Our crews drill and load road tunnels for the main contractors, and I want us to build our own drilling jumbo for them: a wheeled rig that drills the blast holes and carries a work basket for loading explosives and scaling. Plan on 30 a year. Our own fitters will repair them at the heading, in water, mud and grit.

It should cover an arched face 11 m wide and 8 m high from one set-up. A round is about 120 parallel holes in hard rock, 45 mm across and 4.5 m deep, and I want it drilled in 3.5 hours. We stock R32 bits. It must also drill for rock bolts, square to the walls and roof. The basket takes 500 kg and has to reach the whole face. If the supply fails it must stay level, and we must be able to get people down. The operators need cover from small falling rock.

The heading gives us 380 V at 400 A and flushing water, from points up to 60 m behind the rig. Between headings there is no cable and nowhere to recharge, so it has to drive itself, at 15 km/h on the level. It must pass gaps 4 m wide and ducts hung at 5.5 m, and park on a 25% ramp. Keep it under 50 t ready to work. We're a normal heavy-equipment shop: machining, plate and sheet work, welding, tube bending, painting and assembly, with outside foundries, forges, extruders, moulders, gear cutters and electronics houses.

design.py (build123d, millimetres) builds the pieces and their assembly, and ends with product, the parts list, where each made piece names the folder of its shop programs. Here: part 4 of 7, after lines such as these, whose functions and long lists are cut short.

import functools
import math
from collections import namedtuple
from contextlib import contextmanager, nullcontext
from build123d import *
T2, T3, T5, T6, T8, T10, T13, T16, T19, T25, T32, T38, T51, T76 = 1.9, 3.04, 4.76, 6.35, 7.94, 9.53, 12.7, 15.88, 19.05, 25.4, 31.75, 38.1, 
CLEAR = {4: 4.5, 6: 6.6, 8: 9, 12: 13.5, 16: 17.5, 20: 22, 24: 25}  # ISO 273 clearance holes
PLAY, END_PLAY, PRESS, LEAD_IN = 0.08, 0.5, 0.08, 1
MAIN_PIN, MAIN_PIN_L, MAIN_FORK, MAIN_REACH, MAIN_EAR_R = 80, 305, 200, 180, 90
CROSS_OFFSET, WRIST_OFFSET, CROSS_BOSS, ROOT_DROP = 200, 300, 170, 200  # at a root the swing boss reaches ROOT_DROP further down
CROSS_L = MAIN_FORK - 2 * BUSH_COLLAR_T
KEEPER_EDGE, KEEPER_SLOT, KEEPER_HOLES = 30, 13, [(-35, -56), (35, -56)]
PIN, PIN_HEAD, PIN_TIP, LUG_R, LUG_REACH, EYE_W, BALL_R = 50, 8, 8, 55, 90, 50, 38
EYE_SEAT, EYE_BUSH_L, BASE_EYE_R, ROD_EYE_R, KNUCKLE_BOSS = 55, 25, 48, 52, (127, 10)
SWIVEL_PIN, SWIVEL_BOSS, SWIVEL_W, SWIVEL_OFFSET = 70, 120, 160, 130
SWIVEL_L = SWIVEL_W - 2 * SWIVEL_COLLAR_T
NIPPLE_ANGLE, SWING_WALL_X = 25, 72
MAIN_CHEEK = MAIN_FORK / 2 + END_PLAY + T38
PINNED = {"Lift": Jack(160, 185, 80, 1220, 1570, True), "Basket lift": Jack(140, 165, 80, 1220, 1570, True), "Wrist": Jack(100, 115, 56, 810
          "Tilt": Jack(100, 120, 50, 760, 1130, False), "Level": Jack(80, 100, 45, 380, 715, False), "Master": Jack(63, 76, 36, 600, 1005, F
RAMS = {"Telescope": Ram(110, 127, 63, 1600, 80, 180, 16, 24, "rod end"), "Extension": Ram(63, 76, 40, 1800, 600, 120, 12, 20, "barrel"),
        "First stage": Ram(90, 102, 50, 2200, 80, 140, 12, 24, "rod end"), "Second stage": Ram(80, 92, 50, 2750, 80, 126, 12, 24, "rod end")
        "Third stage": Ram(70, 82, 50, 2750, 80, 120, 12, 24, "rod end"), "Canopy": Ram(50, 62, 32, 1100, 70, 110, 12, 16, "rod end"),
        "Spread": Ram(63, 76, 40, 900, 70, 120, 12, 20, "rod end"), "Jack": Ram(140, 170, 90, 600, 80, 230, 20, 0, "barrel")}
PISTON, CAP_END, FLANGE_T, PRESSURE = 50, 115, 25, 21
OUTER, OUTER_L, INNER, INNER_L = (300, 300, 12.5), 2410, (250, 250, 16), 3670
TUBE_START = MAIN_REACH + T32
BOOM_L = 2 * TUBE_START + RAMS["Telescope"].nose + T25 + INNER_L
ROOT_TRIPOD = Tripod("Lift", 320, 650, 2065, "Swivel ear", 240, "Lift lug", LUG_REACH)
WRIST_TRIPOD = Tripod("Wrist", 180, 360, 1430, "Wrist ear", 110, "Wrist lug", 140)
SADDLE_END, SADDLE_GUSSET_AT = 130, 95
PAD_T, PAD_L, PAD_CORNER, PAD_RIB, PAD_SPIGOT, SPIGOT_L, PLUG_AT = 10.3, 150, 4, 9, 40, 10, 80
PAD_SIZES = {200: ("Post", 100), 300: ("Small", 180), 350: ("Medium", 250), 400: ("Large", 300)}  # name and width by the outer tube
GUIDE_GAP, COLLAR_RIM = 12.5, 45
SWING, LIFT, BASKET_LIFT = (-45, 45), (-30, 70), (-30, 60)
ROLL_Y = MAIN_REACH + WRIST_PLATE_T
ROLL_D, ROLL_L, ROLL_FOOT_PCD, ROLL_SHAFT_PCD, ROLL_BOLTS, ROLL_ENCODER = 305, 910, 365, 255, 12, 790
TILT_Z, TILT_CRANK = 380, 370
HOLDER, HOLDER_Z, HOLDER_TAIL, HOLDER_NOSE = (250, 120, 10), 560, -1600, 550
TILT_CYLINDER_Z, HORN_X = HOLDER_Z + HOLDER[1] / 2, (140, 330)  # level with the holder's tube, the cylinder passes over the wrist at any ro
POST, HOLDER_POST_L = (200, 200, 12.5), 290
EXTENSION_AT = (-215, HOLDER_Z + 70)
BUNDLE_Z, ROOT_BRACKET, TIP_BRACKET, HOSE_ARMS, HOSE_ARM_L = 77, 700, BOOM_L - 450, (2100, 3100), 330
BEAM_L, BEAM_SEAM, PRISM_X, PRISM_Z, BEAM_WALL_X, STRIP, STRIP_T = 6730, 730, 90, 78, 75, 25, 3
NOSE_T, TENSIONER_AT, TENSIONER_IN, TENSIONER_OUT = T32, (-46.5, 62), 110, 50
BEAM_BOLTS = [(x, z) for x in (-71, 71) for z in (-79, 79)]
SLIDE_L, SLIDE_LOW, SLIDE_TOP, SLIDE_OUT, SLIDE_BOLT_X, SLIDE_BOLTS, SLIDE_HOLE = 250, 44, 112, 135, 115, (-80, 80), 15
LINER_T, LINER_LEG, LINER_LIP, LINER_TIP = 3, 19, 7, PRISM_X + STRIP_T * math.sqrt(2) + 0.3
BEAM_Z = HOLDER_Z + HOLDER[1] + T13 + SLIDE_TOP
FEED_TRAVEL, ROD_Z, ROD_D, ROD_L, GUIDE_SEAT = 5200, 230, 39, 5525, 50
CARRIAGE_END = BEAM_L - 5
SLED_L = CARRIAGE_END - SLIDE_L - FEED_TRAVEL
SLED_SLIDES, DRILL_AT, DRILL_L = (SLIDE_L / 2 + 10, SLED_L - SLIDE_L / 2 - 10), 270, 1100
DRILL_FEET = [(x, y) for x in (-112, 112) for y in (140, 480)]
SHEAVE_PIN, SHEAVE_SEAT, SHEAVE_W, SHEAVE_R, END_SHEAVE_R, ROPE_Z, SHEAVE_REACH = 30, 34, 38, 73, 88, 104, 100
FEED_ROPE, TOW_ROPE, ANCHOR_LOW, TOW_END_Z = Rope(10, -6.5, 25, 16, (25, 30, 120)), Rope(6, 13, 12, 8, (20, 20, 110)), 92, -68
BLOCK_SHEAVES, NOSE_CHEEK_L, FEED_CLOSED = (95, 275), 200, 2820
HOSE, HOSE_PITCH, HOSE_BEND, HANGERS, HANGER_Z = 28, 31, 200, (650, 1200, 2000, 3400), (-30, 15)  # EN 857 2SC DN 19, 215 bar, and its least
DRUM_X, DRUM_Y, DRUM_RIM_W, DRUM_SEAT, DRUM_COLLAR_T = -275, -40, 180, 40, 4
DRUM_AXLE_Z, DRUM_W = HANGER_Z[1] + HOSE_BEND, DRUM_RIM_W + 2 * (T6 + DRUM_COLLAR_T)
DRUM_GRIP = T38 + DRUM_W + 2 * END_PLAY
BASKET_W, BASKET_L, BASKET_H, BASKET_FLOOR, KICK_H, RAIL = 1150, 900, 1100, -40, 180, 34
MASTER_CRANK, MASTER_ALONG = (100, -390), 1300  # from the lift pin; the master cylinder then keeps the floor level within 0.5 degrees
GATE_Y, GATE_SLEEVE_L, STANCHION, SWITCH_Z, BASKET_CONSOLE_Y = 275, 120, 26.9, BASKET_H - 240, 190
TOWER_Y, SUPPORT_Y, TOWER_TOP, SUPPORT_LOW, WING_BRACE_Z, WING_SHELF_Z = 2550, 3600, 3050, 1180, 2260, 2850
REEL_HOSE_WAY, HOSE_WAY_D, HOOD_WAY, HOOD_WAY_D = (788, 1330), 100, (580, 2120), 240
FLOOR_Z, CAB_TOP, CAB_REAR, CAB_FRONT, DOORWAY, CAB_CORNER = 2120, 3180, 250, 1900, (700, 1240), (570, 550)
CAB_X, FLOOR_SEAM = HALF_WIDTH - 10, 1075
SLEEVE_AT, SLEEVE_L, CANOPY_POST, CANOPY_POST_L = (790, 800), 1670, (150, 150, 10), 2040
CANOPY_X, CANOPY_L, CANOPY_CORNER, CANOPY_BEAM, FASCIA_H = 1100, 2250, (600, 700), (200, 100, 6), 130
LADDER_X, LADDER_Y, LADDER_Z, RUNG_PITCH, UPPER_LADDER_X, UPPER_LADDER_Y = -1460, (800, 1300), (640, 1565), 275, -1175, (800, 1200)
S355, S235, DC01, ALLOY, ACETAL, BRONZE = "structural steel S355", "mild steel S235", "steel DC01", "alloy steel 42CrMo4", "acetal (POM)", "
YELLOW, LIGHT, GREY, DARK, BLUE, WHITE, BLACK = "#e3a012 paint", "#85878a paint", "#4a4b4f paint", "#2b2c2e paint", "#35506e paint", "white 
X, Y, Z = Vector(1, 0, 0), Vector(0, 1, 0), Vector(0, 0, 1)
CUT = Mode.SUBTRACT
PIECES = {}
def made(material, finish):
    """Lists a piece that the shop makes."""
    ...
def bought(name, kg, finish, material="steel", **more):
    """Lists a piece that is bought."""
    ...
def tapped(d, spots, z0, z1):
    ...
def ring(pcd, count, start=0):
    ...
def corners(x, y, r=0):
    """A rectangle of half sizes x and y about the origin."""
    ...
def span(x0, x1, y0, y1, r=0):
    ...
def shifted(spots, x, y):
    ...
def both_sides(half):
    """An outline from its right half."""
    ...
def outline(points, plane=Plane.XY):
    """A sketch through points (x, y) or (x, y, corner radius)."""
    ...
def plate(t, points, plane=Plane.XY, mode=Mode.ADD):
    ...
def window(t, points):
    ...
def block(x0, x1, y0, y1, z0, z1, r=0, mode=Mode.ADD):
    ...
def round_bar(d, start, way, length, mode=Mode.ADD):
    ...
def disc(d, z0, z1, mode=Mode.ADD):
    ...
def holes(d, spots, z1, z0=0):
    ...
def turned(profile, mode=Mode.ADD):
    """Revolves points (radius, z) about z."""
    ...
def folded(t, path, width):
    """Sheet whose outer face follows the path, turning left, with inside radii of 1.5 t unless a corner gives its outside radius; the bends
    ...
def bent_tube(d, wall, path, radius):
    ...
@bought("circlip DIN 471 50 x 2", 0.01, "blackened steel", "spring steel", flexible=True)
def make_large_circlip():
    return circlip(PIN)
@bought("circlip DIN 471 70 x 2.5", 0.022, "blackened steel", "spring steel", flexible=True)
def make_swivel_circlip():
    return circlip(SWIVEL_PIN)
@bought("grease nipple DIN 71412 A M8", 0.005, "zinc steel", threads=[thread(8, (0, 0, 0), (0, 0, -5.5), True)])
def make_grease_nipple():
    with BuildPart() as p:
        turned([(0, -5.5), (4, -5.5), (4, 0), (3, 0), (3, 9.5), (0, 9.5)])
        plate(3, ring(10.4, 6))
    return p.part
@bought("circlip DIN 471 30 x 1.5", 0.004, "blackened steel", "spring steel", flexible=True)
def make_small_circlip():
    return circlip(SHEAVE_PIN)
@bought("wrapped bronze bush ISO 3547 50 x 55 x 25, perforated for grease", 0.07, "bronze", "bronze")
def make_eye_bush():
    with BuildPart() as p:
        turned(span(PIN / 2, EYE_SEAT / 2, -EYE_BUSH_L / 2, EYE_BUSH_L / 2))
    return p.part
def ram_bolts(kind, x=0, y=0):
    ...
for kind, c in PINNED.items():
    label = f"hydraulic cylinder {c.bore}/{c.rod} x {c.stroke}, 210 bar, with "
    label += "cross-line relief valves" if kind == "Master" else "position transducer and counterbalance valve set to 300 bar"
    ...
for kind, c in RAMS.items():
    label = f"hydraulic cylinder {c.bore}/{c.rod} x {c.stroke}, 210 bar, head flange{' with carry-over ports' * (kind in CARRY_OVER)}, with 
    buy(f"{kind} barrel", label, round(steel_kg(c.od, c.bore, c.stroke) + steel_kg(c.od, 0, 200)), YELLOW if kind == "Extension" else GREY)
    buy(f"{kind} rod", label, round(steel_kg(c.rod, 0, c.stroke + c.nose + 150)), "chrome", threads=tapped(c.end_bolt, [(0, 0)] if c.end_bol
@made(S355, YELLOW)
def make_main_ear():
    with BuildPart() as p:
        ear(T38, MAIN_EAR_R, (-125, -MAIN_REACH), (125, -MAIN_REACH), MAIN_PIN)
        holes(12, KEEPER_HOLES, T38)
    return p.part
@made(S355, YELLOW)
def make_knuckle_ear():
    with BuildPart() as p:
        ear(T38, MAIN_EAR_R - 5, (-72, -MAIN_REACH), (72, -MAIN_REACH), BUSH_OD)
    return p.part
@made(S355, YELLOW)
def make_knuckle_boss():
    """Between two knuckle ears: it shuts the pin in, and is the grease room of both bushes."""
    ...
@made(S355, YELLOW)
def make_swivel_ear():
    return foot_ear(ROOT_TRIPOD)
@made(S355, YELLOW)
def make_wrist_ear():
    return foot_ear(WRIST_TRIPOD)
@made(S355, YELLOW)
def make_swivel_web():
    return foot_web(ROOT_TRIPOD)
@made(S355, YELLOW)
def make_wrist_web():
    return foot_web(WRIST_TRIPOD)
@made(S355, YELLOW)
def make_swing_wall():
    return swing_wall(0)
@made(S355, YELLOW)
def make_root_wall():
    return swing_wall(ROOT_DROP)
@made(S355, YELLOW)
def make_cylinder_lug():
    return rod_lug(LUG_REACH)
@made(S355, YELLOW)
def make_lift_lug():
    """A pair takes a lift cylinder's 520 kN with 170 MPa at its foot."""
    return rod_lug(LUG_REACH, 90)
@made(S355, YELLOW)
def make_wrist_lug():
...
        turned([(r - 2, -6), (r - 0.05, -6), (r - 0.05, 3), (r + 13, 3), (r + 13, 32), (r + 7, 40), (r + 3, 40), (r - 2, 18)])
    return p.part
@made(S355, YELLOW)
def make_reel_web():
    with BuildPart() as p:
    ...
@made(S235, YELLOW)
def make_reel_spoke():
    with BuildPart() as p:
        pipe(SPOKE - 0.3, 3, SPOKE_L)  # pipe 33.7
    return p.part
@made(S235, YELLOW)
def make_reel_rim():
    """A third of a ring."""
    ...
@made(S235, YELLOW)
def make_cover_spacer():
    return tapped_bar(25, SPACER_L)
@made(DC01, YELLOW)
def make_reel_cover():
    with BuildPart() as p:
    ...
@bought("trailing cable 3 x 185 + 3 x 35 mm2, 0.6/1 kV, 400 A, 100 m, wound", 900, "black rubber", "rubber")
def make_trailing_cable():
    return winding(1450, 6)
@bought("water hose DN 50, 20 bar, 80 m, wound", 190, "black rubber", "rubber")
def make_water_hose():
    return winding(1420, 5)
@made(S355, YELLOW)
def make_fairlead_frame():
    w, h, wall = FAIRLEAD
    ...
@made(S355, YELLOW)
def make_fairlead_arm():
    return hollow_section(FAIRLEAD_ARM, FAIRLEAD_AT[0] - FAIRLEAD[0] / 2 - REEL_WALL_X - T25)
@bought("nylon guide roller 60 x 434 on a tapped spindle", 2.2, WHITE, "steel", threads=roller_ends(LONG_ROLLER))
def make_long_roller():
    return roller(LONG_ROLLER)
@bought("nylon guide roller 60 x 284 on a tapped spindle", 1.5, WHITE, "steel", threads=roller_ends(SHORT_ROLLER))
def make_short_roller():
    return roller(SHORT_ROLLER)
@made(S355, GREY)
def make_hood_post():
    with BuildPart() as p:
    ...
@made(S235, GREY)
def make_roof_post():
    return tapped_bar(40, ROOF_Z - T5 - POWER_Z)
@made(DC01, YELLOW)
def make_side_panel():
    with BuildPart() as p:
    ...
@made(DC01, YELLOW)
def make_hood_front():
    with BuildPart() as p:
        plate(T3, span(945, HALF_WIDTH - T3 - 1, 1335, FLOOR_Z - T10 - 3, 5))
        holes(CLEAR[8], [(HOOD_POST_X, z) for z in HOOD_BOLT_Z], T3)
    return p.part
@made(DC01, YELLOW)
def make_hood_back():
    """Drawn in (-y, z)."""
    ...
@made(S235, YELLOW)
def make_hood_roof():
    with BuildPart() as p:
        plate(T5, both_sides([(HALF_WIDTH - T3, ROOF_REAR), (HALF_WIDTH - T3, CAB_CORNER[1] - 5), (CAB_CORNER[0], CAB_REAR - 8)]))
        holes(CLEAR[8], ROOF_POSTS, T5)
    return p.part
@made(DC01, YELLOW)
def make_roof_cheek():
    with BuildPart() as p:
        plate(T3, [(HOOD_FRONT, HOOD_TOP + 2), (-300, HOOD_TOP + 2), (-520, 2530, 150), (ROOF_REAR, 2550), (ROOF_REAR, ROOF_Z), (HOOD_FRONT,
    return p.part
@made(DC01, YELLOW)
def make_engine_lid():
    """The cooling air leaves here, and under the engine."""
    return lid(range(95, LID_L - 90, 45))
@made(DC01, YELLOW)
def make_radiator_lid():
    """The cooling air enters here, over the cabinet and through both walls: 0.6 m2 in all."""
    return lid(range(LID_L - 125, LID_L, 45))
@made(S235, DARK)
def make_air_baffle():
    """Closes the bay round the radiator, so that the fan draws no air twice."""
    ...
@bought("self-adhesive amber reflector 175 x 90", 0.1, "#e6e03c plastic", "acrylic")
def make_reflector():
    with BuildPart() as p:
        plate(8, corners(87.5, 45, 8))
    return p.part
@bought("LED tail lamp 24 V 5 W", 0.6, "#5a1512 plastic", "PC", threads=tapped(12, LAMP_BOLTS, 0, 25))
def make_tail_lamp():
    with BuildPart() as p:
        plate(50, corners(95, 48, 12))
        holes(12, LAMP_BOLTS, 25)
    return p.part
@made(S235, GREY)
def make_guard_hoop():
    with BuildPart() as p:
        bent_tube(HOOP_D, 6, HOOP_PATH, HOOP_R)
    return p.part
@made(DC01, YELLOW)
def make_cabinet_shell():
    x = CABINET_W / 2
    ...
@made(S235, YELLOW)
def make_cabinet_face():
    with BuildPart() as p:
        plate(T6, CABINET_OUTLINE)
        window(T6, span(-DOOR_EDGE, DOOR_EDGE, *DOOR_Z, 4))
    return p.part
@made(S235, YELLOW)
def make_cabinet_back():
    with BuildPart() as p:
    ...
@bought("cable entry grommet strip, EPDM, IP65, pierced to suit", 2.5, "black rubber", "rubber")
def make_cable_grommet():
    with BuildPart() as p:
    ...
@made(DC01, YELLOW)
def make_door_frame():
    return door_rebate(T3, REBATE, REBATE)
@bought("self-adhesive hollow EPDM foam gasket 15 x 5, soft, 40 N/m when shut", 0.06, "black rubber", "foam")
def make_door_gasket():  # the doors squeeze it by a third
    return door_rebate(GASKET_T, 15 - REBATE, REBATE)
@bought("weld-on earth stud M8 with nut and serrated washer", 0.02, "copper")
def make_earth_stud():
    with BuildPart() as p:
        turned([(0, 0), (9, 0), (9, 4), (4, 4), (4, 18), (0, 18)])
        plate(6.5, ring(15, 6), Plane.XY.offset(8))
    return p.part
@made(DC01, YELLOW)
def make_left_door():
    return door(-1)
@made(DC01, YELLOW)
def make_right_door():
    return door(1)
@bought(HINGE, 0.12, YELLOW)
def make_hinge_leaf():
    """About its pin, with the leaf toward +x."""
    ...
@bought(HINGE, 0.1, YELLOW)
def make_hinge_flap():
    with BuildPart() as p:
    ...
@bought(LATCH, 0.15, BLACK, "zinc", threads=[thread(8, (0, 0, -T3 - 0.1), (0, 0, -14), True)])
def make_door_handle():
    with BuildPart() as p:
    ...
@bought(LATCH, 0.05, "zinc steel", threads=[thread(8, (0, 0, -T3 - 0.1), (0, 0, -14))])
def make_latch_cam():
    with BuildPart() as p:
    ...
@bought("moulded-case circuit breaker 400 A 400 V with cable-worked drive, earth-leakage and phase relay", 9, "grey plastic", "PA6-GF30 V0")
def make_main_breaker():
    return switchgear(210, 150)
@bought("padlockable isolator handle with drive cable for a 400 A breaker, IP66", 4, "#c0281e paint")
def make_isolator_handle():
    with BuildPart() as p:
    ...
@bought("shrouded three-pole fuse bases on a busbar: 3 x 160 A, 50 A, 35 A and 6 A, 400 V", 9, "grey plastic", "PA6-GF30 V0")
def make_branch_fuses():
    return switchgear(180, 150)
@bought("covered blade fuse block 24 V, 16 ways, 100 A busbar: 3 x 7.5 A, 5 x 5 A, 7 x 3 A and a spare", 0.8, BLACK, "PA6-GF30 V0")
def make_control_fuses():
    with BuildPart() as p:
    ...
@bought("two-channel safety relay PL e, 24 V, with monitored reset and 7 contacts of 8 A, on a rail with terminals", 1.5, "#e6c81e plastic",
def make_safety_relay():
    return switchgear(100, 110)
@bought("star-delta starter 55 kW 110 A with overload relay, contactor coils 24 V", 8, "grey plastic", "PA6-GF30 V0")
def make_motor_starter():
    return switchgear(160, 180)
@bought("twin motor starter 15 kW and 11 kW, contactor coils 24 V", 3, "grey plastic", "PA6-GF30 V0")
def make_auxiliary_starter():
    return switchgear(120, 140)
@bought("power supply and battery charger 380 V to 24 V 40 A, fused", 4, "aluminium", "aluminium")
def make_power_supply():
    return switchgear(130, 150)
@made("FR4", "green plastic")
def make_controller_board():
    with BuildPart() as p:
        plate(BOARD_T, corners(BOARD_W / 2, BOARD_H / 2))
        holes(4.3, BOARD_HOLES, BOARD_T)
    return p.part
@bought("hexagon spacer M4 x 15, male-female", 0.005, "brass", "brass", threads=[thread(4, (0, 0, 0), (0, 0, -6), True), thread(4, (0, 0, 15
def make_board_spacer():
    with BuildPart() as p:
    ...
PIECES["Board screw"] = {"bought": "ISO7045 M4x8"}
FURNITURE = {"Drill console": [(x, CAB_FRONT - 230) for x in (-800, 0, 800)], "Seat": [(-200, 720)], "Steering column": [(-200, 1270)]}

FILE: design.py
FURNITURE_FEET, LADDER_BOLTS = [(-190, 0), (190, 0)], shifted(corners(40, 90), UPPER_LADDER_X, UPPER_LADDER_Y[0] + 150)
BEARER, FLOOR_WAY = (100, 100, 10), (590, CAB_FRONT - 480)
DRIVER_WAY = FURNITURE["Steering column"][0][1] + 190  # ahead of the column
FLOOR_WAYS = [*both_sides([FLOOR_WAY]), (FURNITURE["Steering column"][0][0], DRIVER_WAY)]
BEARER_L = TOWER_Y - T25 - CAB_REAR - 50


def furniture_holes(keep):
    holes(8, [s for spots in FURNITURE.values() for spot in spots for s in shifted(FURNITURE_FEET, *spot) if keep(s[1])], T10)


@made(S355, YELLOW)
def make_rear_floor():
    with BuildPart() as p:
        plate(T10, both_sides([(CAB_CORNER[0], CAB_REAR - 5), (CAB_X + 5, CAB_CORNER[1] - 3), (CAB_X + 5, FLOOR_SEAM)]))
        for spot in both_sides([SLEEVE_AT]):
            window(T10, shifted(corners(POST[0] / 2 + 0.1, POST[0] / 2 + 0.1, 2 * POST[2]), *spot))
        furniture_holes(lambda y: y < FLOOR_SEAM)
        holes(CLEAR[12], LADDER_BOLTS, T10)
    return p.part


@made(S355, YELLOW)
def make_front_floor():
    with BuildPart() as p:
        plate(T10, span(-CAB_X - 5, CAB_X + 5, FLOOR_SEAM, CAB_FRONT + 10))
        furniture_holes(lambda y: y > FLOOR_SEAM)
        holes(HOSE_WAY_D, FLOOR_WAYS, T10)
    return p.part


@made(S355, GREY)
def make_floor_bearer():
    return hollow_section(BEARER, BEARER_L)


@made(S355, GREY)
def make_floor_arm():
    return hollow_section(BEARER, 580)


@made(S235, YELLOW)
def make_rear_wall():
    with BuildPart() as p:
        folded(T5, [(0, CAB_REAR), (CAB_CORNER[0], CAB_REAR), (CAB_X, CAB_CORNER[1]), (CAB_X, DOORWAY[0]), (CAB_X - 50, DOORWAY[0])], CAB_TOP - FLOOR_Z)
    return p.part


@made(S235, YELLOW)
def make_front_wall():
    with BuildPart() as p:
        folded(T5, [(CAB_X - 50, DOORWAY[1]), (CAB_X, DOORWAY[1]), (CAB_X, CAB_FRONT), (0, CAB_FRONT)], CAB_TOP - FLOOR_Z)
    return p.part


@made(S235, YELLOW)
def make_doorway_panel():  # shuts the right side, which has no ladder
    with BuildPart() as p:
        plate(T5, span(DOORWAY[0] - 40, DOORWAY[1] + 40, FLOOR_Z, CAB_TOP))
    return p.part


@bought("weld-on boss with hexagon plug, 36 across flats", 0.2, YELLOW)
def make_wall_stud():
    with BuildPart() as p:
        disc(46, 0, 10)
        plate(22, ring(41.6, 6))
    return p.part


def pedestal():
    block(-215, 215, -110, 110, 0, 10, 15)
    holes(CLEAR[8], FURNITURE_FEET, 10)


@bought("drilling console with pilot joysticks, gauges, start, stop and reset buttons, two-channel emergency stop and CAN node, 24 V", 65, DARK)
def make_drill_console():
    with BuildPart() as p:
        pedestal()
        block(-140, 140, -100, 100, 10, 780)
        plate(560, [(-170, 760), (170, 760), (170, 1010), (80, 1010), (-170, 900)], Plane.YZ.offset(-280))
        for x in (-200, -70, 70, 200):
            round_bar(26, (x, -80, 900), Z, 170)
    return p.part


@bought("suspension seat on pedestal", 38, BLACK)
def make_seat():
    with BuildPart() as p:
        pedestal()
        block(-130, 130, -100, 100, 10, 420)
        plate(480, [(-220, 400), (240, 400, 30), (240, 520, 40), (-130, 500, 40), (-190, 1020, 30), (-290, 1010, 30)], Plane.YZ.offset(-240))
    return p.part


@bought("steering column with orbital valve, wheel, dual-circuit brake pedal, accelerator, key switch, gear lever and parking brake button", 24, BLACK)
def make_steering_column():
    with BuildPart() as p:
        pedestal()
        turned([(0, 10), (70, 10), (70, 200), (35, 230), (35, 800), (160, 850), (190, 850), (190, 880), (160, 880), (160, 865), (0, 830)])
        for x in (-150, 80):  # brake pedal and accelerator
            plate(70, [(20, 10), (108, 10), (108, 120)], Plane.YZ.offset(x))
        block(-90, 90, -60, 40, 660, 740, 12)  # switch box
        round_bar(14, (90, -10, 700), X, 120)  # gear lever
        for x in (-55, 55):  # key and parking brake button
            round_bar(30, (x, -60, 700), -Y, 20)
    return p.part


@made(S355, DARK)
def make_canopy_sleeve():
    return hollow_section(POST, SLEEVE_L)


@made(S355, DARK)
def make_sleeve_collar():
    return collar(POST)


@made(S355, GREY)
def make_canopy_post():
    return sliding_tube(CANOPY_POST, CANOPY_POST_L)


@made(S355, GREY)
def make_post_bulkhead():
    with BuildPart() as p:
        bulkhead(CANOPY_POST, "Canopy")
    return p.part


CANOPY_BEAM_L, CANOPY_RIB, CANOPY_RIB_L = 1900, (80, 100, 6), 1300
CANOPY_EDGE = [(CANOPY_CORNER[0], 0, 12), (CANOPY_X, CANOPY_CORNER[1], 12), (CANOPY_X, CANOPY_L, 12)]


@made(S355, YELLOW)
def make_canopy_beam():
    return hollow_section(CANOPY_BEAM, CANOPY_BEAM_L)


@made(S355, YELLOW)
def make_canopy_rib():
    return hollow_section(CANOPY_RIB, CANOPY_RIB_L)


@made(S355, YELLOW)
def make_canopy_roof():
    with BuildPart() as p:
        plate(T10, [(0, 0), *CANOPY_EDGE, (0, CANOPY_L)])
    return p.part


FASCIA_SEAM, VISOR_H, WORK_LAMP_X, WORK_LAMP_BOLTS = 1000, 105, 500, [(-25, 0), (25, 0)]


@made(S235, YELLOW)
def make_rear_fascia():
    with BuildPart() as p:
        folded(T5, [(0, 0), (CANOPY_CORNER[0], 0), (CANOPY_X, CANOPY_CORNER[1]), (CANOPY_X, FASCIA_SEAM)], FASCIA_H)
        for x, z in shifted(WORK_LAMP_BOLTS, WORK_LAMP_X, FASCIA_H / 2):
            round_bar(CLEAR[8], (x, 0, z), Y, T5, CUT)
    return p.part


@made(S235, YELLOW)
def make_front_fascia():
    with BuildPart() as p:
        folded(T5, [(CANOPY_X, FASCIA_SEAM), (CANOPY_X, CANOPY_L), (0, CANOPY_L)], VISOR_H)
        for x, z in shifted(WORK_LAMP_BOLTS, WORK_LAMP_X, VISOR_H / 2):
            round_bar(CLEAR[8], (x, CANOPY_L, z), -Y, T5, CUT)
    return p.part


@made(S235, YELLOW)
def make_canopy_ceiling():
    """Half of the smooth lining under the roof's beams."""
    with BuildPart() as p:
        with BuildSketch():
            add(outline(both_sides(CANOPY_EDGE)))
            offset(amount=-T5)
            split(bisect_by=Plane.YZ)
        extrude(amount=T3)
        window(T3, shifted(corners(CANOPY_POST[0] / 2 + 8, CANOPY_POST[1] / 2 + 8, 20), *SLEEVE_AT))
        for y in (110, CANOPY_L - 110):  # hand holes to the lamps' bolts and leads
            window(T3, shifted(corners(60, 80, 20), WORK_LAMP_X, y))
    return p.part


@bought("LED work lamp 24 V 40 W, IP67", 0.7, "aluminium", "aluminium", threads=tapped(8, WORK_LAMP_BOLTS, 0, 16))
def make_work_lamp():
    with BuildPart() as p:
        plate(55, corners(45, 40, 14))
        block(-37, 37, -32, 32, 51, 55, 8, CUT)
        holes(8, WORK_LAMP_BOLTS, 16)
    return p.part


RUNG, UPPER_LADDER_H = (90, 30, 4), FLOOR_Z - T10 - T13 - LADDER_Z[1]
GRAB_RAIL_PATH, GRAB_RAIL_R = both_sides([(380, 0), (380, 120)]), 60


@made(S235, YELLOW)
def make_ladder_side():
    top = LADDER_Z[1] - T10
    with BuildPart() as p:
        plate(T10, [(LADDER_X, LADDER_Z[0], 15), (LADDER_X + 120, LADDER_Z[0], 15), (LADDER_X + 120, top - 150, 60), (UPPER_LADDER_X + 60, top - 60), (UPPER_LADDER_X + 60, top),
                    (LADDER_X + 40, top), (LADDER_X, top - 240)])
    return p.part


@made(S235, YELLOW)
def make_ladder_rung():
    return hollow_section(RUNG, LADDER_Y[1] - LADDER_Y[0])


@made(S235, YELLOW)
def make_ladder_landing():
    with BuildPart() as p:
        plate(T10, span(LADDER_X + 30, UPPER_LADDER_X + 70, LADDER_Y[0] - 20, LADDER_Y[1] + 20, 10))
    return p.part


@made(S235, YELLOW)
def make_upper_ladder_side():
    with BuildPart() as p:
        plate(T10, span(-55, 55, 0, UPPER_LADDER_H))
    return p.part


@made(S235, YELLOW)
def make_upper_rung():
    return hollow_section(RUNG, UPPER_LADDER_Y[1] - UPPER_LADDER_Y[0])


@made(S235, YELLOW)
def make_ladder_head():
    with BuildPart() as p:
        plate(T13, span(UPPER_LADDER_X - 70, UPPER_LADDER_X + 70, UPPER_LADDER_Y[0] - 25, UPPER_LADDER_Y[1] + 25, 10))
        holes(12, LADDER_BOLTS, T13)
    return p.part


@made(S235, YELLOW)
def make_grab_rail():
    with BuildPart() as p:
        bent_tube(STANCHION, 3, GRAB_RAIL_PATH, GRAB_RAIL_R)
    return p.part


BUNDLE_WINDOW = corners(70, 55, 15)


@made(S355, YELLOW)
def make_hose_bracket():
    with BuildPart() as p:
        plate(T10, both_sides([(90, 0), (90, BUNDLE_Z + 75, 20)]))
        window(T10, shifted(BUNDLE_WINDOW, 0, BUNDLE_Z))
    return p.part


@made(S355, YELLOW)
def make_hose_arm():
    near, far = 90 - HOSE_ARM_L, -90 - HOSE_ARM_L
    with BuildPart() as p:
        plate(T19, [(0, -60), (0, 60), (near + 50, 35, 40), (near, 75, 20), (far, 75, 20), (far, -75, 20), (near, -75, 20), (near + 50, -35, 40)])
        window(T19, shifted(BUNDLE_WINDOW, -HOSE_ARM_L, 0))
    return p.part


# ---------------------------------------------------------------- links, joints and the order of assembly
PLACES, BODIES, JOINS, JOINTS, STOPS, LOOPS, COUPLES, DRIVES, TOOLS, CABLES = {}, {}, [], [], [], [], [], [], [], []
ORDER = [[]]
REACH = 9000  # a piece is brought from outside the machine


def at(x=0, y=0, z=0, up=Z, right=None):
    """A place with a piece's z along up and its x along right."""
    return Location(Plane((x, y, z), x_dir=right or (Y if abs(up.X) > 0.9 else X), z_dir=up))


def across(y):
    """For a plate drawn in (x, z): its front face lies at y."""
    return at(0, y, 0, -Y)


def upright(side, x, t):
    """For a plate drawn in (y, z): its outer face lies x from the middle."""
    return at(x - t if side > 0 else -x, 0, 0, X)


def listed(vector, digits=6):
    return [round(v, digits) + 0.0 for v in vector]


def several(copies):
    return [copies] if isinstance(copies, str) else list(copies)


class Link:
    """A rigid body, and a frame on it in which its pieces are placed."""

    def __init__(self, body, frame=Location()):
        self.body, self.frame = body, frame
        self.ears, self.feet = [], []  # the fork that stands round this frame, and the frames of a tripod's feet
        BODIES.setdefault(body, [])

    def __mul__(self, place):
        return Link(self.body, self.frame * place)

    def on(self, other):
        """This frame, on another body."""
        return Link(other.body, self.frame)

    def point(self, *spot):
        return (self.frame * Pos(*spot)).position if spot else self.frame.position

    def way(self, direction):
        return (self.point(*direction) - self.point()).normalized()

    def local(self, point):
        return (self.frame.inverse() * Pos(point)).position

    def step(self, what, way):
        """way: the side that it comes from, or its moves from its place outward."""
        if isinstance(way, list):
            ORDER[-1].append({"put": what, "path": [listed(self.way(move) * move.length, 3) for move in way]})
        else:
            ORDER[-1].append({"put": what, "from": listed(self.way(way)), "travel": round(way.length) if way.length > 2 else REACH})

    def put(self, piece, place=Location(), way=Z, **joins):
        """Places a copy and joins it to others; with way=None it comes with the copy before it."""
        PLACES.setdefault(piece, []).append(self.frame * place)
        copy = f"{piece}-{len(PLACES[piece])}"
        BODIES[self.body].append(copy)
        JOINS.extend([copy, other, kind] for kind, others in joins.items() for other in several(others))
        if way is None:
            ORDER[-1][-1]["put"].append(copy)
        else:
            self.step([copy], way)
        return copy

    def bolts(self, d, length, spots, z=0, spread=False):
        """Hexagon bolts, class 10.9 with thread locker, whose heads bear at height z of this frame; spread: each comes by itself, from the side or by the moves given."""
        piece = f"Bolt M{d}x{length}"
        PIECES[piece] = {"bought": f"ISO4017 M{d}x{length}"}
        for k, (x, y) in enumerate(spots):
            lift = Z * (length + 5)
            if spread:
                self.put(piece, Pos(x, y, z), [lift, *([Vector(x, y).normalized() * 90] if spread is True else spread if isinstance(spread, list) else [spread])])
            else:
                self.put(piece, Pos(x, y, z), None if k else lift)

    @contextmanager
    def aside(self, name, way):
        """What is built inside this block is built aside, and then brought in as one."""
        ORDER.append([])
        yield
        steps = ORDER.pop()
        ORDER[-1].append({"group": name, "steps": steps})
        self.step(["@" + name], way)

    def joint(self, name, kind, spot, axis, value, limits, **more):
        JOINTS.append({"name": name, "type": kind, "on": self.body, "moves": name, "at": listed(self.point(*spot), 4), "axis": listed(self.way(axis), 9), **more})
        if limits:
            JOINTS[-1]["range"] = [round(end - value, 3) for end in limits]

    def hinge(self, name, spot, axis, angle=0, limits=None, **more):
        self.joint(name, "hinge", spot, axis, angle, limits, **more)
        return Link(name, self.frame * Pos(*spot) * Location((0, 0, 0), tuple(axis), angle))

    def slide(self, name, spot, axis, value, limits, **more):
        self.joint(name, "slide", spot, axis, value, limits, **more)
        return Link(name, self.frame * Pos(Vector(*spot) + axis * value))


def drive(link, by, rated, speed, peak=None):
    """Hydraulic drives hold their load by a counterbalance valve or a spring brake; the relief valve sets the peak."""
    DRIVES.append({"joint": link.body, "by": list(by), "rated": rated, "peak": peak or round(1.2 * rated), "speed": speed, "brake": True})


def end_stops(link, between, value, stroke):
    STOPS.extend({"joint": link.body, "at": round(end - value, 3), "between": list(between)} for end in (0, stroke))


def wrap(link, x, y, z, r, start, end):
    """Points of a cable round an axis along x, between two angles from +y toward +z."""
    step = 45 if end > start else -45
    turns = [math.radians(a) for a in range(start, end + step, step)]
    return [(link, (x, y + r * math.cos(a), z + r * math.sin(a)), Vector(0, -math.sin(a), math.cos(a)) * step) for a in turns]


def cable(d, *points, finish="black rubber"):
    """Points are (link, spot, direction)."""
    CABLES.append({"d": d, "finish": finish, "through": [[link.body, listed(link.point(*spot), 1), listed(link.way(way), 3)] for link, spot, way in points]})


# In the frame of a pin joint the pin lies along z, and the ears stand on a face toward -y.
def fork(link, piece, width, t, base, way=Y * 300, drop=0):
    link.ears = [link.put(piece, Pos(0, 0, z), way, weld=base) for z in (width / 2 + END_PLAY, -width / 2 - END_PLAY - t - drop)]
    return link.ears


def main_fork(link, base, drop=0):
    return fork(link, "Main ear", MAIN_FORK, T38, base, drop=drop)


def knuckle(link, base):
    inner = CROSS_L / 2 - T38
    ears = [link.put("Knuckle ear", at(0, 0, side * inner, Z * side, X * side), Y * 300, weld=base) for side in (1, -1)]
    link.put("Knuckle boss", way=Y * 300, weld=ears)
    return ears


def bushes(link, seats):
    for side, housing in zip((1, -1), seats):
        link.put("Main bush", at(0, 0, side * CROSS_L / 2, Z * side), [Z * side * 45, Y * 200, X * 400], press=housing)
    link.put("Grease nipple", at(0, KNUCKLE_BOSS[0] / 2, 0, Y), Y * 20)


def cross_bushes(link, piece, casting, length, offset, drop=0):
    for boss, extra in ((link, drop), (link * at(0, offset, 0, X), 0)):
        boss.put(piece, Pos(0, 0, length / 2), Z * 100, press=casting)
        boss.put(piece, at(0, 0, -length / 2 - extra, -Z), -Z * 100, press=casting)


def main_pin(link, drop=0):
    link = link * Pos(0, 0, MAIN_CHEEK)
    link.put("Root pin" if drop else "Main pin", way=Z * (MAIN_PIN_L + drop))
    link.put("Pin keeper", way=[-Y * 15, Z * 60])
    link.bolts(12, 30, KEEPER_HOLES, T13, spread=Z * 50)


def clipped_pin(link, piece, width, t, clevis=None, onward=()):
    half = width / 2 + END_PLAY + t
    pin = link.put(piece, at(0, 0, half, -Z), [Z * (2 * half + 15), *onward], press=clevis or link.ears[0])
    link.put({"Sheave pin": "Small circlip", "Swivel pin": "Swivel circlip"}.get(piece, "Large circlip"), at(0, 0, -half - 0.25, -Z), -Z * 15, snap=pin)


def nipples(link, boss, offset):
    for spot, out in grease_points(boss, offset):
        link.put("Grease nipple", at(*spot, out, Z.cross(out) if out != Z else X), out * 20)


def cross_joint(link, way, piece, offset, drop=0, crank=None):
    """crank: the frame of the master cylinder's pin."""
    with link.aside(link.body + " cross", way):
        casting = link.put(piece)
        if crank:
            greased_eye(crank, crank.put("Master lever", upright(1, T25 / 2, T25), Y, weld=casting), -Z, LUG_R, T25)
        cross_bushes(link, "Cross bush", casting, CROSS_L, offset, drop)
        nipples(link, CROSS_BOSS, offset)


def greased_eye(link, housing, out, r, width=EYE_W):
    """Bushes an eye whose pin lies along x, and screws a nipple into its rim."""
    for side in (1, -1)[:int(width // EYE_BUSH_L)]:
        link.put("Eye bush", at(side * (width - EYE_BUSH_L) / 2, 0, 0, X), X * side * 40, press=housing)
    link.put("Grease nipple", at(*(out * r), out), out * 20)


def pinned_cylinder(name, kind, base, eye, way, onward=()):
    """A cylinder from the origin of base, about whose x it swings, to the origin of eye; onward: the rest of the eye pin's way."""
    c, aim = PINNED[kind], base.local(eye.point())
    barrel = base.hinge(name + " barrel", (0, 0, 0), X, math.degrees(math.atan2(aim.Z, aim.Y)))
    rod = barrel.slide(name + " rod", (0, c.closed, 0), Y, aim.length - c.closed, None)
    with nullcontext() if c.clevis else barrel.aside(name, way):
        pair = barrel.put(kind + " barrel", at(up=Y), way if c.clevis else Z), rod.put(kind + " rod", at(up=Y), None)
        if not c.clevis:
            greased_eye(rod, pair[1], Y, ROD_EYE_R)
            if kind != "Master":
                greased_eye(barrel, pair[0], -Z, BASE_EYE_R)
    LOOPS.append({"between": [rod.body, eye.body], "at": listed(eye.point(), 4), "axis": listed(eye.way(Z), 9)})
    if c.clevis:
        eye.put(kind + " eye ball", way=None)
        LOOPS[-1]["type"] = "ball"
    clipped_pin(eye, "Eye pin", EYE_W, T25, onward=onward)
    return pair, barrel


def mount_ears(mount, t, base):
    """The ears for a cross joint and its two cylinders, on a plate MAIN_REACH behind the mount."""
    wall, web, drop, up = ("Root wall", "Swivel web", ROOT_DROP, Z) if t is ROOT_TRIPOD else ("Swing wall", "Wrist web", 0, -Z)
    ears = main_fork(mount, base, drop)
    for side in (1, -1):
        mount.put(wall, upright(side, SWING_WALL_X + T25, T25), Y * 400, weld=[base, *ears])
    mount.feet = [mount * at(side * t.spread, t.reach - MAIN_REACH, -t.drop, up, X * up.Z) for side in (-1, 1)]
    for foot in mount.feet:
        fork(foot, t.ear, SWIVEL_W, T38, base)
        foot.put(web, upright(1, T76 / 2, T76), Y * 400, weld=[base, *foot.ears])


def saddle(arm, t, section, tube):
    """Welds the saddle and its lugs under a tube, and gives the frames of the two rod eyes."""
    low = -section[1] / 2 - T51
    base = arm.put(t.kind + " saddle", Pos(0, t.along, low), -Z, weld=tube)
    if t is ROOT_TRIPOD and section == OUTER:
        for side in (-1, 1):
            for end in (-1, 1):
                arm.put("Saddle gusset", across(t.along + end * SADDLE_GUSSET_AT + T19 / 2) * flat(side, 0, T19), X * side, weld=[base, tube])
    eyes = [arm * at(side * t.spread, t.along, low - t.lug_reach, X * side, -Y * side) for side in (-1, 1)]
    for eye in eyes:
        fork(eye, t.lug, EYE_W, T25, base)
    return eyes


def tripod(name, mount, t, eyes, low=False):
    """Two cylinders on swivels: together they lift, opposed they swing. low: it stands over the frame's nose, and its pieces come in from the side."""
    fitted = []
    for side, tag, foot, eye in zip((-1, 1), "AB", mount.feet, eyes):
        spot = mount.local(foot.point())
        aim = mount.local(eye.point()) - spot
        swivel = mount.hinge(f"{name} swivel {tag}", spot, Z, math.degrees(math.atan2(-aim.X, aim.Y)))
        with swivel.aside(swivel.body, [Y * 140, Z * 230, X * side * 1500] if low else [Y * 140, -Z * 230]):
            cross_bushes(swivel, "Swivel bush", swivel.put("Swivel"), SWIVEL_L, SWIVEL_OFFSET)
            nipples(swivel, SWIVEL_BOSS, SWIVEL_OFFSET)
        clipped_pin(foot, "Swivel pin", SWIVEL_W, T38, onward=[Y * 150, X * side * 2000] if low else [])
        base = swivel * Pos(0, SWIVEL_OFFSET, 0)
        pair, barrel = pinned_cylinder(f"{name} cylinder {tag}", t.kind, base, eye, [-Z * 190, Y * 700, X * side * 2000] if low else -Z * 300)
        between_booms = name == "right root" and side < 0
        clipped_pin(barrel * at(up=X * side), "Swivel pin", SWIVEL_W, T38, pair[0], [Y * 300, -Z * 2000] if between_booms else [])
        fitted.append((pair, barrel))
    return fitted


def ram(kind, face, rod_link, value):
    """Bolts a flanged cylinder to a face; its rod, which belongs to rod_link, stands out along that frame's z."""
    c = RAMS[kind]
    end = face.on(rod_link) * Pos(0, 0, c.nose + value)
    pair = face.put(kind + " barrel", way=Z * (c.stroke + 200)), end.put(kind + " rod", way=None)
    face.bolts(c.bolt, 50 if c.bolt == 20 else 45, ram_bolts(kind), FLANGE_T)
    return pair, end


def ram_drive(link, kind, cylinder, value, speed):
    """Rated at its pull; its push is the peak."""
    c = RAMS[kind]
    end_stops(link, cylinder, value, c.stroke)
    pull, push = (1000 * math.floor(PRESSURE * math.pi / 4000 * (c.bore ** 2 - rod ** 2)) for rod in (c.rod, 0))
    drive(link, cylinder, pull, speed, push)


def wear_plugs(tail, outer):
    """tail: the sliding tube's own frame; outer: the section that it slides in."""
    size, half = PAD_SIZES[outer[0]][0], outer[0] / 2 - outer[2] - GUIDE_GAP
    for way in (X, Y, -X, -Y):
        face = tail * tube_face(half, PLUG_AT, way).location
        face.put(size + " shim", way=Z * 30)
        face.put(size + " plug", at(0, 0, T2 + PAD_T, -Z, -X), Z * 30)


def wear_pads(tube, section, length, clear=()):
    """tube: the outer tube's own frame. Each pad is pushed into the mouth with its shim on it; clear: the way out from under a roof."""
    size, mouth = PAD_SIZES[section[0]][0], tube * Pos(0, 0, length + T32)
    for way in (X, Y, -X, -Y):
        face = mouth * tube_face(section[0] / 2 - section[2], -PAD_L / 2 - 0.1, way).location
        onward = [Y * (way.Y or 1) * section[0], *clear] if clear else []
        with mouth.aside(f"{size.lower()} pad {len(PLACES.get(size + ' pad', [])) + 1}", [Z * (PAD_L + 2), way * 70, *onward]):
            face.put(size + " pad", Pos(0, 0, -T2 - PAD_T))
            face.put(size + " shim", Pos(0, 0, -T2), Z * 30)
    for turn in (0, 180):
        (mouth * Rot(0, 0, turn)).put(size + " keeper", way=[Z * 60, X * (section[0] / 2 + 10)])
    for x, y in both_sides(keeper_bolts(section)):
        mouth.bolts(12, 30, [(x, y)], T10, [Y * math.copysign(section[0], y), *clear] if clear else True)


def vee_slides(link, y, room=0):
    """A pair of slides under a plate that lies above the beam."""
    for side in (1, -1):
        with link.aside(f"slide {len(PLACES.get('Vee slide', [])) + 1}", X * side * (30 + (room or 600))):
            link.put("Vee slide", at(0, y, 0, -Y * side, X * side))
            link.put("Slide liner", at(side * LINER_TIP, y, PRISM_Z, X * side, Z), X * side * -40)
    for x, along in slide_holes(y):
        link.put("Slide bolt", at(x, along, SLIDE_LOW, -Z), [-Z * 85, *([-Y * 80, X * math.copysign(room, x)] if room else [Vector(x, along - y).normalized() * 90])])


def sheave(name, axle, piece, rope):
    middle = 0 if piece == "Sheave" else rope.x
    wheel = axle.on(axle.hinge(name, (0, 0, middle), Z))
    with wheel.aside(name, X * 220):
        wheel.put(piece + " bush", Pos(0, 0, middle), -Z * 50, press=wheel.put(piece, at(0, 0, rope.x, -Z)))


def rope_end(link, piece, rope, spot, way, depth):
    """Screws a stud into a face, and gives the point at which its rope leaves it."""
    tip = Vector(*spot) - way * depth
    link.put(piece, at(*tip, way), way * (depth + 150))
    return link, tuple(tip + way * (STUD_THREAD + 5 * rope.d)), way


def rope_anchor(link, kind, rope, base):
    _, h, length = rope.anchor
    link.put(kind + " anchor", at(rope.x, length / 2, ANCHOR_LOW + h / 2, -Y), -Z, weld=base)
    return {out: rope_end(link, kind + " stud", rope, (rope.x, out * length / 2, ROPE_Z), Y * out, 2 * rope.stud) for out in (1, -1)}


def boom_root(name, mount, swing, lift, limits, tube_piece, plate_piece, section, cylinder, rated, swing_rated, speed):
    """Cross joint and outer tube, as far as the weldment; gives what is needed to finish and hang the boom."""
    cross = mount.hinge(name + " swing", (0, 0, 0), Z, swing, SWING)
    crank = cross * Pos(0, CROSS_OFFSET) * Pos(0, *MASTER_CRANK) if name == "basket" else None
    cross_joint(cross, Y * 400, "Root cross", CROSS_OFFSET, ROOT_DROP, crank)
    main_pin(mount, ROOT_DROP)
    boom = cross.hinge(name + " lift", (0, CROSS_OFFSET, 0), X, lift, limits)
    pivot = boom * at(up=X, right=Z)

    def weld():
        tube = boom.put(tube_piece, at(0, TUBE_START, 0, Y))
        main_fork(pivot, boom.put(plate_piece, across(TUBE_START), -Y, weld=tube))
        boom.put("Hose bracket", Pos(0, 0, section[1] / 2) * across(ROOT_BRACKET), weld=tube)
        return tube, saddle(boom, ROOT_TRIPOD, section, tube)

    def hang(eyes):
        main_pin(pivot)
        (first, a), (second, b) = tripod(name + " root", mount, ROOT_TRIPOD._replace(kind=cylinder), eyes, name == "middle")
        drive(cross, first, swing_rated, 6)  # level and swung out 45 degrees; both cylinders drive both axes
        drive(boom, second, rated, speed, round(1.3 * rated))  # rated up to 40 degrees, the peak when level; the valves hold 1.4 times the peak
        return a, b
    return boom, weld, hang, crank


def build_feed(name, beam):
    """The beam's frame lies in the middle of its rear end."""
    extrusion = beam.put("Feed beam", across(BEAM_L))
    lengths = [beam.put("Beam tail", at(up=Y), -Y, weld=extrusion), extrusion]
    for y in HANGERS:
        beam.put("Hose hanger", across(y), -X, weld=lengths[y > BEAM_SEAM])
    for k in (0, 1):
        for side in (1, -1):
            for z in (PRISM_Z, -PRISM_Z):
                beam.put("Wear strip", at(side * (PRISM_X + STRIP_T * math.sqrt(2)), k * BEAM_L / 2, z, Y, (X + Z) * -side), [X * side * 35, Z * 4 * z], glue=lengths[k:])

    sled = beam.slide(name + " feed", (0, 0, 0), Y, 0, (0, FEED_TRAVEL))
    pulley_block = beam.slide(name + " sheave block", (0, FEED_CLOSED + FEED_TRAVEL / 2, 0), Y, 0, None)
    carriage = beam.slide(name + " carriage", (0, CARRIAGE_END - SLIDE_L / 2 - FEED_TRAVEL / 2, 0), Y, 0, None)
    with beam.aside(name + " feed cylinder", -Y):
        with beam.aside(name + " sheave block", Y):
            cheeks = fork(pulley_block * at(0, T25, 0, X, -Z), "Block cheek", SHEAVE_W, T13, pulley_block.put("Block head", across(T25)))
            for tag, y in zip(("return", "pull"), BLOCK_SHEAVES):
                axle = pulley_block * at(0, T25 + y, 0, X, -Z)
                sheave(f"{name} {tag} sheave", axle, "Sheave", FEED_ROPE)
                clipped_pin(axle, "Sheave pin", SHEAVE_W, T13, cheeks[0])
            block_ends = {out: rope_end(pulley_block, "Tow stud", TOW_ROPE, (TOW_ROPE.x, T25 * (out > 0), TOW_END_Z), Y * out, 12) for out in (1, -1)}
            for side, cheek in zip((1, -1), cheeks):
                pulley_block.put("Block shoe", at(side * (SHEAVE_W / 2 + END_PLAY + T13), T25 + sum(BLOCK_SHEAVES) / 2, 0, X * side), X * side, press=cheek)
        cylinder = beam.put("Feed barrel", at(up=Y), -Y), pulley_block.put("Feed rod", at(up=Y), None)
    low_rope = ROPE_Z - END_SHEAVE_R
    tail_axle, nose_axle = beam * at(0, -T19 - SHEAVE_REACH, low_rope, X, Z), beam * at(0, BEAM_L + NOSE_T + SHEAVE_REACH, low_rope, X, -Z)
    with beam.aside(name + " feed tail", -Y):
        tail = beam.put("Feed tail plate", across(0))
        fork(tail_axle, "Tail cheek", SHEAVE_W, T13, tail)
    (beam * across(-T19)).bolts(12, 45, BEAM_BOLTS + FEED_FOOT)
    pad = beam * at(0, BEAM_L + NOSE_T + NOSE_CHEEK_L, low_rope, Y)
    with beam.aside(name + " feed nose", Y):
        nose = beam.put("Feed nose plate", across(BEAM_L + NOSE_T))
        pad.put("Pad plate", weld=fork(nose_axle, "Nose cheek", SHEAVE_W, T13, nose))
    (beam * at(0, BEAM_L + NOSE_T, 0, Y)).bolts(12, 55, BEAM_BOLTS, spread=True)
    for tag, axle, y, way in (("tail", tail_axle, -T19, -Y), ("nose", nose_axle, BEAM_L + NOSE_T, Y)):
        beam.put("Rope tensioner", at(TENSIONER_AT[0], y, TENSIONER_AT[1], way), [way * (TENSIONER_IN + 20), -X * 150])
        sheave(f"{name} {tag} sheave", axle, "End sheave", FEED_ROPE)
        sheave(f"{name} {tag} tow sheave", axle, "Tow sheave", TOW_ROPE)
        clipped_pin(axle, "Sheave pin", SHEAVE_W, T13)
    pad.put("Nose pad", Pos(0, 0, T19))
    beam.put("Guide bush", at(0, BEAM_L + NOSE_T, ROD_Z, Y), Y, press=nose)

    drum_axle = carriage * at(DRUM_X, DRUM_Y, DRUM_AXLE_Z, -X, -Y)
    stub = drum_axle * Pos(0, 0, -DRUM_W / 2 - END_PLAY - T38)
    with beam.aside(name + " carriage", Z):
        deck = carriage.put("Carriage plate", Pos(0, 0, SLIDE_TOP))
        guide = carriage.put("Guide plate", Pos(0, 0, ROD_Z) * across(SLIDE_L / 2 - 15), weld=deck)
        drum_pin = stub.put("Drum pin", way=-Z * 250, press=stub.put("Drum ear", way=Y, weld=deck))
        carriage_ends = rope_anchor(carriage, "Tow", TOW_ROPE, deck)
        carriage.put("Guide bush", at(0, SLIDE_L / 2 - 15, ROD_Z, Y), Y, press=guide)
    vee_slides(carriage, 0)
    drum = drum_axle.hinge(name + " hose drum", (0, 0, 0), Z)
    with drum.aside(drum.body, Z * 250):
        shell = drum.put("Hose drum", Pos(0, 0, -DRUM_RIM_W / 2))
        for way in (Z, -Z):
            end = drum * at(up=way) * Pos(0, 0, DRUM_RIM_W / 2)
            end.put("Drum bush", Pos(0, 0, T6), Z * 30, press=end.put("Drum flange", weld=shell))
    stub.put("Small circlip", Pos(0, 0, DRUM_GRIP + 0.25), Z * 15, snap=drum_pin)
    with beam.aside(name + " sled", Z):
        cradle = sled.put("Sled plate", Pos(0, 0, SLIDE_TOP))
        sled_ends = rope_anchor(sled * Pos(0, SLED_L / 2), "Rope", FEED_ROPE, cradle)
    for y in SLED_SLIDES:
        vee_slides(sled, y)
    spindle = sled.hinge(name + " rotation", (0, DRILL_AT, ROD_Z), Y) * at(up=Y)
    drifter = sled.put("Rock drill", Pos(0, DRILL_AT, ROD_Z)), spindle.put("Drill shank", way=None)
    sled.bolts(16, 45, shifted(DRILL_FEET, 0, DRILL_AT), SLIDE_TOP + T19 + 28)
    spindle.put("Rod coupling", Pos(0, 0, DRILL_L), Z * 200)
    spindle.put("Drill rod", Pos(0, 0, DRILL_L))
    bit = spindle.put("Drill bit", Pos(0, 0, DRILL_L + ROD_L))

    STOPS.extend([{"joint": sled.body, "at": 0, "between": [cradle, tail]}, {"joint": sled.body, "at": FEED_TRAVEL, "between": [cradle, deck]}])
    COUPLES.append({"follows": pulley_block.body, "drive": sled.body, "ratio": -0.5, "cable": True})
    COUPLES.append({"follows": carriage.body, "drive": sled.body, "ratio": 0.5, "cable": True})
    drive(sled, cylinder, 20000, 400, 22000)  # 25 mm/s in rock, 400 on the return
    drive(spindle, drifter, 700, 1800, 1000)
    TOOLS.append({"on": bit, "at": listed(spindle.point(0, 0, DRILL_L + ROD_L + 46), 1), "payload_kg": 0})  # the bit carries nothing; it presses with the feed's force

    # The pull and return ropes pass round the block and double its travel; a second pair tows the carriage at the block's own speed.
    for way, end, y, wall in ((Y, nose_axle, T25 + BLOCK_SHEAVES[1], BEAM_L + NOSE_T), (-Y, tail_axle, T25 + BLOCK_SHEAVES[0], -T19)):
        axle, out = beam.local(end.point()).Y, round(way.Y)

        def round_end(rope):
            return wrap(beam, rope.x, axle, low_rope, END_SHEAVE_R, 90, 90 - 180 * out)
        cable(FEED_ROPE.d, sled_ends[out], *round_end(FEED_ROPE), *wrap(pulley_block, FEED_ROPE.x, y, 0, SHEAVE_R, -90, -90 - 180 * out),
              *[(beam, (TENSIONER_AT[0], wall + out * along, TENSIONER_AT[1]), way) for along in (-TENSIONER_IN - 10, TENSIONER_OUT)], finish="steel")
        cable(TOW_ROPE.d, carriage_ends[out], *round_end(TOW_ROPE), (*block_ends[out][:2], -way), finish="steel")
    return sled, carriage

def build_drill_boom(name, mount, pose):
    boom, weld, hang, _ = boom_root(name, mount, pose.swing, pose.lift, LIFT, "Boom tube", "Root plate", OUTER, "Lift", 360000, 110000, 5)  # 20 kN of feed asks 110 kN m of the swing
    stroke = RAMS["Telescope"].stroke
    inner = boom.slide(name + " telescope", (0, 0, 0), Y, pose.telescope, (0, stroke))
    face, tip = inner * across(TUBE_START + RAMS["Telescope"].nose), inner * Pos(0, BOOM_L, 0) * Rot(0, 0, 180)
    with boom.aside(name + " boom", Y * 400):
        tube, root_eyes = weld()
        mouth = boom.put("Mouth collar", across(TUBE_START + OUTER_L + T32), Y, weld=tube)
        boom.put("Hose arm", Pos(-OUTER[0] / 2, 0) * across(HOSE_ARMS[0]), -X, weld=tube)
        boom.put("Boom doubler", Pos(0, TUBE_START, OUTER[1] / 2), weld=[tube, mouth])
        with boom.aside(name + " inner boom", Y):
            tail = face * at(0, 0, -T25, -Z)
            slider = tail.put("Inner tube")
            face.put("Inner bulkhead", Pos(0, 0, -T25), weld=slider)
            main_fork(tip * at(up=X, right=Z), tip.put("Tip plate", across(TUBE_START), -Y, weld=slider))
            inner.put("Hose bracket", Pos(0, 0, INNER[1] / 2) * across(TIP_BRACKET), weld=slider)
            inner.put("Hose arm", Pos(-INNER[0] / 2, 0) * across(HOSE_ARMS[1] + T19), -X, weld=slider)
            wrist_eyes = saddle(tip, WRIST_TRIPOD, INNER, slider)
            wear_plugs(tail, OUTER)
            cylinder, rod_end = ram("Telescope", face, boom, pose.telescope)
        rod_end.bolts(24, 70, [(0, 0)], T32)
        wear_pads(boom * at(0, TUBE_START, 0, Y), OUTER, OUTER_L)
    root_barrels = hang(root_eyes)
    ram_drive(inner, "Telescope", cylinder, pose.telescope, 150)

    cross = inner.hinge(name + " wrist tilt", (0, BOOM_L, 0), X, pose.wrist_tilt, (-LIFT[1], -LIFT[0]))
    cross_joint(cross * Pos(0, WRIST_OFFSET, 0) * Rot(0, 0, 180), -Y * 400, "Cross joint", WRIST_OFFSET)
    main_pin(tip * at(up=X, right=Z))
    wrist = cross.hinge(name + " wrist swing", (0, WRIST_OFFSET, 0), Z, pose.wrist_swing, SWING)
    back = wrist * Rot(0, 0, 180)
    with wrist.aside(name + " wrist", Y * 400):
        mount_ears(back, WRIST_TRIPOD, wrist.put("Wrist plate", across(ROLL_Y)))
    main_pin(back)
    (first, a), (second, b) = tripod(name + " wrist", back, WRIST_TRIPOD, wrist_eyes)
    drive(cross, first, 42000, 5, 49000)  # here too both cylinders drive both axes
    drive(wrist, second, 30000, 6, 30000)

    foot = wrist * at(0, ROLL_Y, 0, Y)
    roll = wrist.hinge(name + " roll", (0, ROLL_Y, 0), Y, pose.roll, (-180, 180))
    drive(roll, (foot.put("Roll housing", way=Z * 300), roll.put("Roll shaft", at(up=Y), None)), 24000, 15, 24000)  # a feed that is drawn back and tilted across asks 23100
    foot.bolts(20, 50, ring(ROLL_FOOT_PCD, ROLL_BOLTS, 15), FLANGE_T, spread=True)
    head = roll * Pos(0, ROLL_L + T76 + MAIN_REACH, 0)
    pivot, crank = head * at(0, 0, TILT_Z, -Z, -X), head * at(TILT_CRANK, -TILT_CRANK, TILT_CYLINDER_Z)
    with roll.aside(name + " roll head", Y * 300):
        base = roll.put("Roll plate", across(ROLL_L + T76))
        main_fork(pivot, base)
        fork(crank, "Tilt lever", EYE_W, T25, base, -Y)
    (roll * at(up=Y)).bolts(24, 110, ring(ROLL_SHAFT_PCD, ROLL_BOLTS, 15), ROLL_L + T76)

    holder = head.hinge(name + " bolting tilt", (0, 0, TILT_Z), -Z, 0, (0, 90)) * Pos(0, 0, -TILT_Z)
    anchor = holder * Pos(TILT_CRANK, HOLDER_TAIL + LUG_REACH, TILT_CYLINDER_Z)
    seats = (HOLDER_TAIL + SLIDE_L / 2 + 20, HOLDER_NOSE - SLIDE_L / 2 - 20)
    with holder.aside(name + " holder", Y * 300):
        tube = holder.put("Holder tube", at(0, HOLDER_TAIL, HOLDER_Z + HOLDER[1] / 2, Y))
        post = holder.put("Holder post", Pos(0, MAIN_REACH + POST[0] / 2, HOLDER_Z - HOLDER_POST_L), -Z, weld=tube)
        ears = knuckle(holder * at(0, 0, TILT_Z, Z, -X), post)
        end = holder.put("Holder tail", across(HOLDER_TAIL), -Y, weld=tube)
        fork(anchor, "Holder gusset", EYE_W, T25, [tube, end], X)
        holder.put("Holder nose", across(HOLDER_NOSE + T38), Y, weld=tube)
        for y in seats:
            holder.put("Holder seat", Pos(0, y, HOLDER_Z + HOLDER[1]), weld=tube)
        bushes(holder * at(0, 0, TILT_Z, Z, -X), ears)
    main_pin(pivot)
    cylinder, tilt_barrel = pinned_cylinder(name + " tilt cylinder", "Tilt", anchor * at(up=-X, right=Z), crank, -Z * 300)
    clipped_pin(anchor, "Eye pin", EYE_W, T25)
    drive(holder, cylinder, 30000, 8, 34000)

    c = RAMS["Extension"]
    beam = holder.slide(name + " extension", (0, HOLDER_NOSE + T38 + c.nose - BEAM_L, BEAM_Z), Y, pose.extension, (0, c.stroke))
    cylinder, rod_end = ram("Extension", holder * at(EXTENSION_AT[0], HOLDER_NOSE + T38, EXTENSION_AT[1], Y), beam, pose.extension)
    with beam.aside(name + " feed", Z * 400):
        sled, carriage = build_feed(name, beam)
    for y in seats:
        vee_slides(holder * Pos(0, 0, BEAM_Z) * Rot(0, 180, 0), y, 210)
    rod_end.bolts(20, 60, [(0, 0)], NOSE_T)
    end_stops(beam, cylinder, pose.extension, c.stroke)
    drive(beam, cylinder, 39000, 150, 39000)  # pulling; the push is held to the same by its relief valve
    return boom, inner, wrist, holder, beam, sled, carriage, root_barrels, (a, b), tilt_barrel


def basket_rails(floor, deck):
    """Gives the two rails of the left side. On the right a drop bar is lifted to get in, and falls shut."""
    legs = {side: [floor.put("Stanchion", Pos(side * x, y), weld=deck) for x, y in KNEE_RAIL_WAYS] for side in (-1, 1)}
    posts = [floor.put("Gate post", at(BASKET_W / 2, end * GATE_Y, 0, Z, Y), weld=deck) for end in (-1, 1)]
    left = floor.put("Knee rail", at(0, 0, KNEE_RAIL_Z, Z, -X), weld=legs[-1])
    right = [floor.put("Gate rail", at(0, 0, KNEE_RAIL_Z, up), weld=[left, posts[k], *legs[1][2 * k:2 * k + 2]]) for k, up in enumerate((Z, -Z))]
    middle, lift = KNEE_RAIL_Z + (RAIL + GATE_SLEEVE_L) / 2, TOP_RAIL_Z - KNEE_RAIL_Z - RAIL - GATE_SLEEVE_L
    gate = floor.on(floor.slide("drop bar", (BASKET_W / 2, GATE_Y, middle), Z, 0, (0, lift), holds_by="hand"))
    with floor.aside(gate.body, Z * 600):
        bar = gate.put("Gate bar", at(BASKET_W / 2, 0, middle, Y))
        sleeves = [gate.put("Gate sleeve", Pos(BASKET_W / 2, end * GATE_Y, middle - GATE_SLEEVE_L / 2), Y * end, weld=bar) for end in (-1, 1)]
    left_top = floor.put("Basket rail", at(0, 0, TOP_RAIL_Z, Z, -X), weld=legs[-1])
    right_top = floor.put("Basket rail", Pos(0, 0, TOP_RAIL_Z), weld=[left_top, *posts, *legs[1]])
    floor.put("Basket guard", Pos(0, 0, TOP_RAIL_Z) * across(-BASKET_L / 2), weld=[left_top, right_top])
    STOPS.extend([{"joint": gate.body, "at": 0, "between": [sleeves[0], right[0]]}, {"joint": gate.body, "at": lift, "between": [sleeves[0], right_top]}])
    return left, left_top
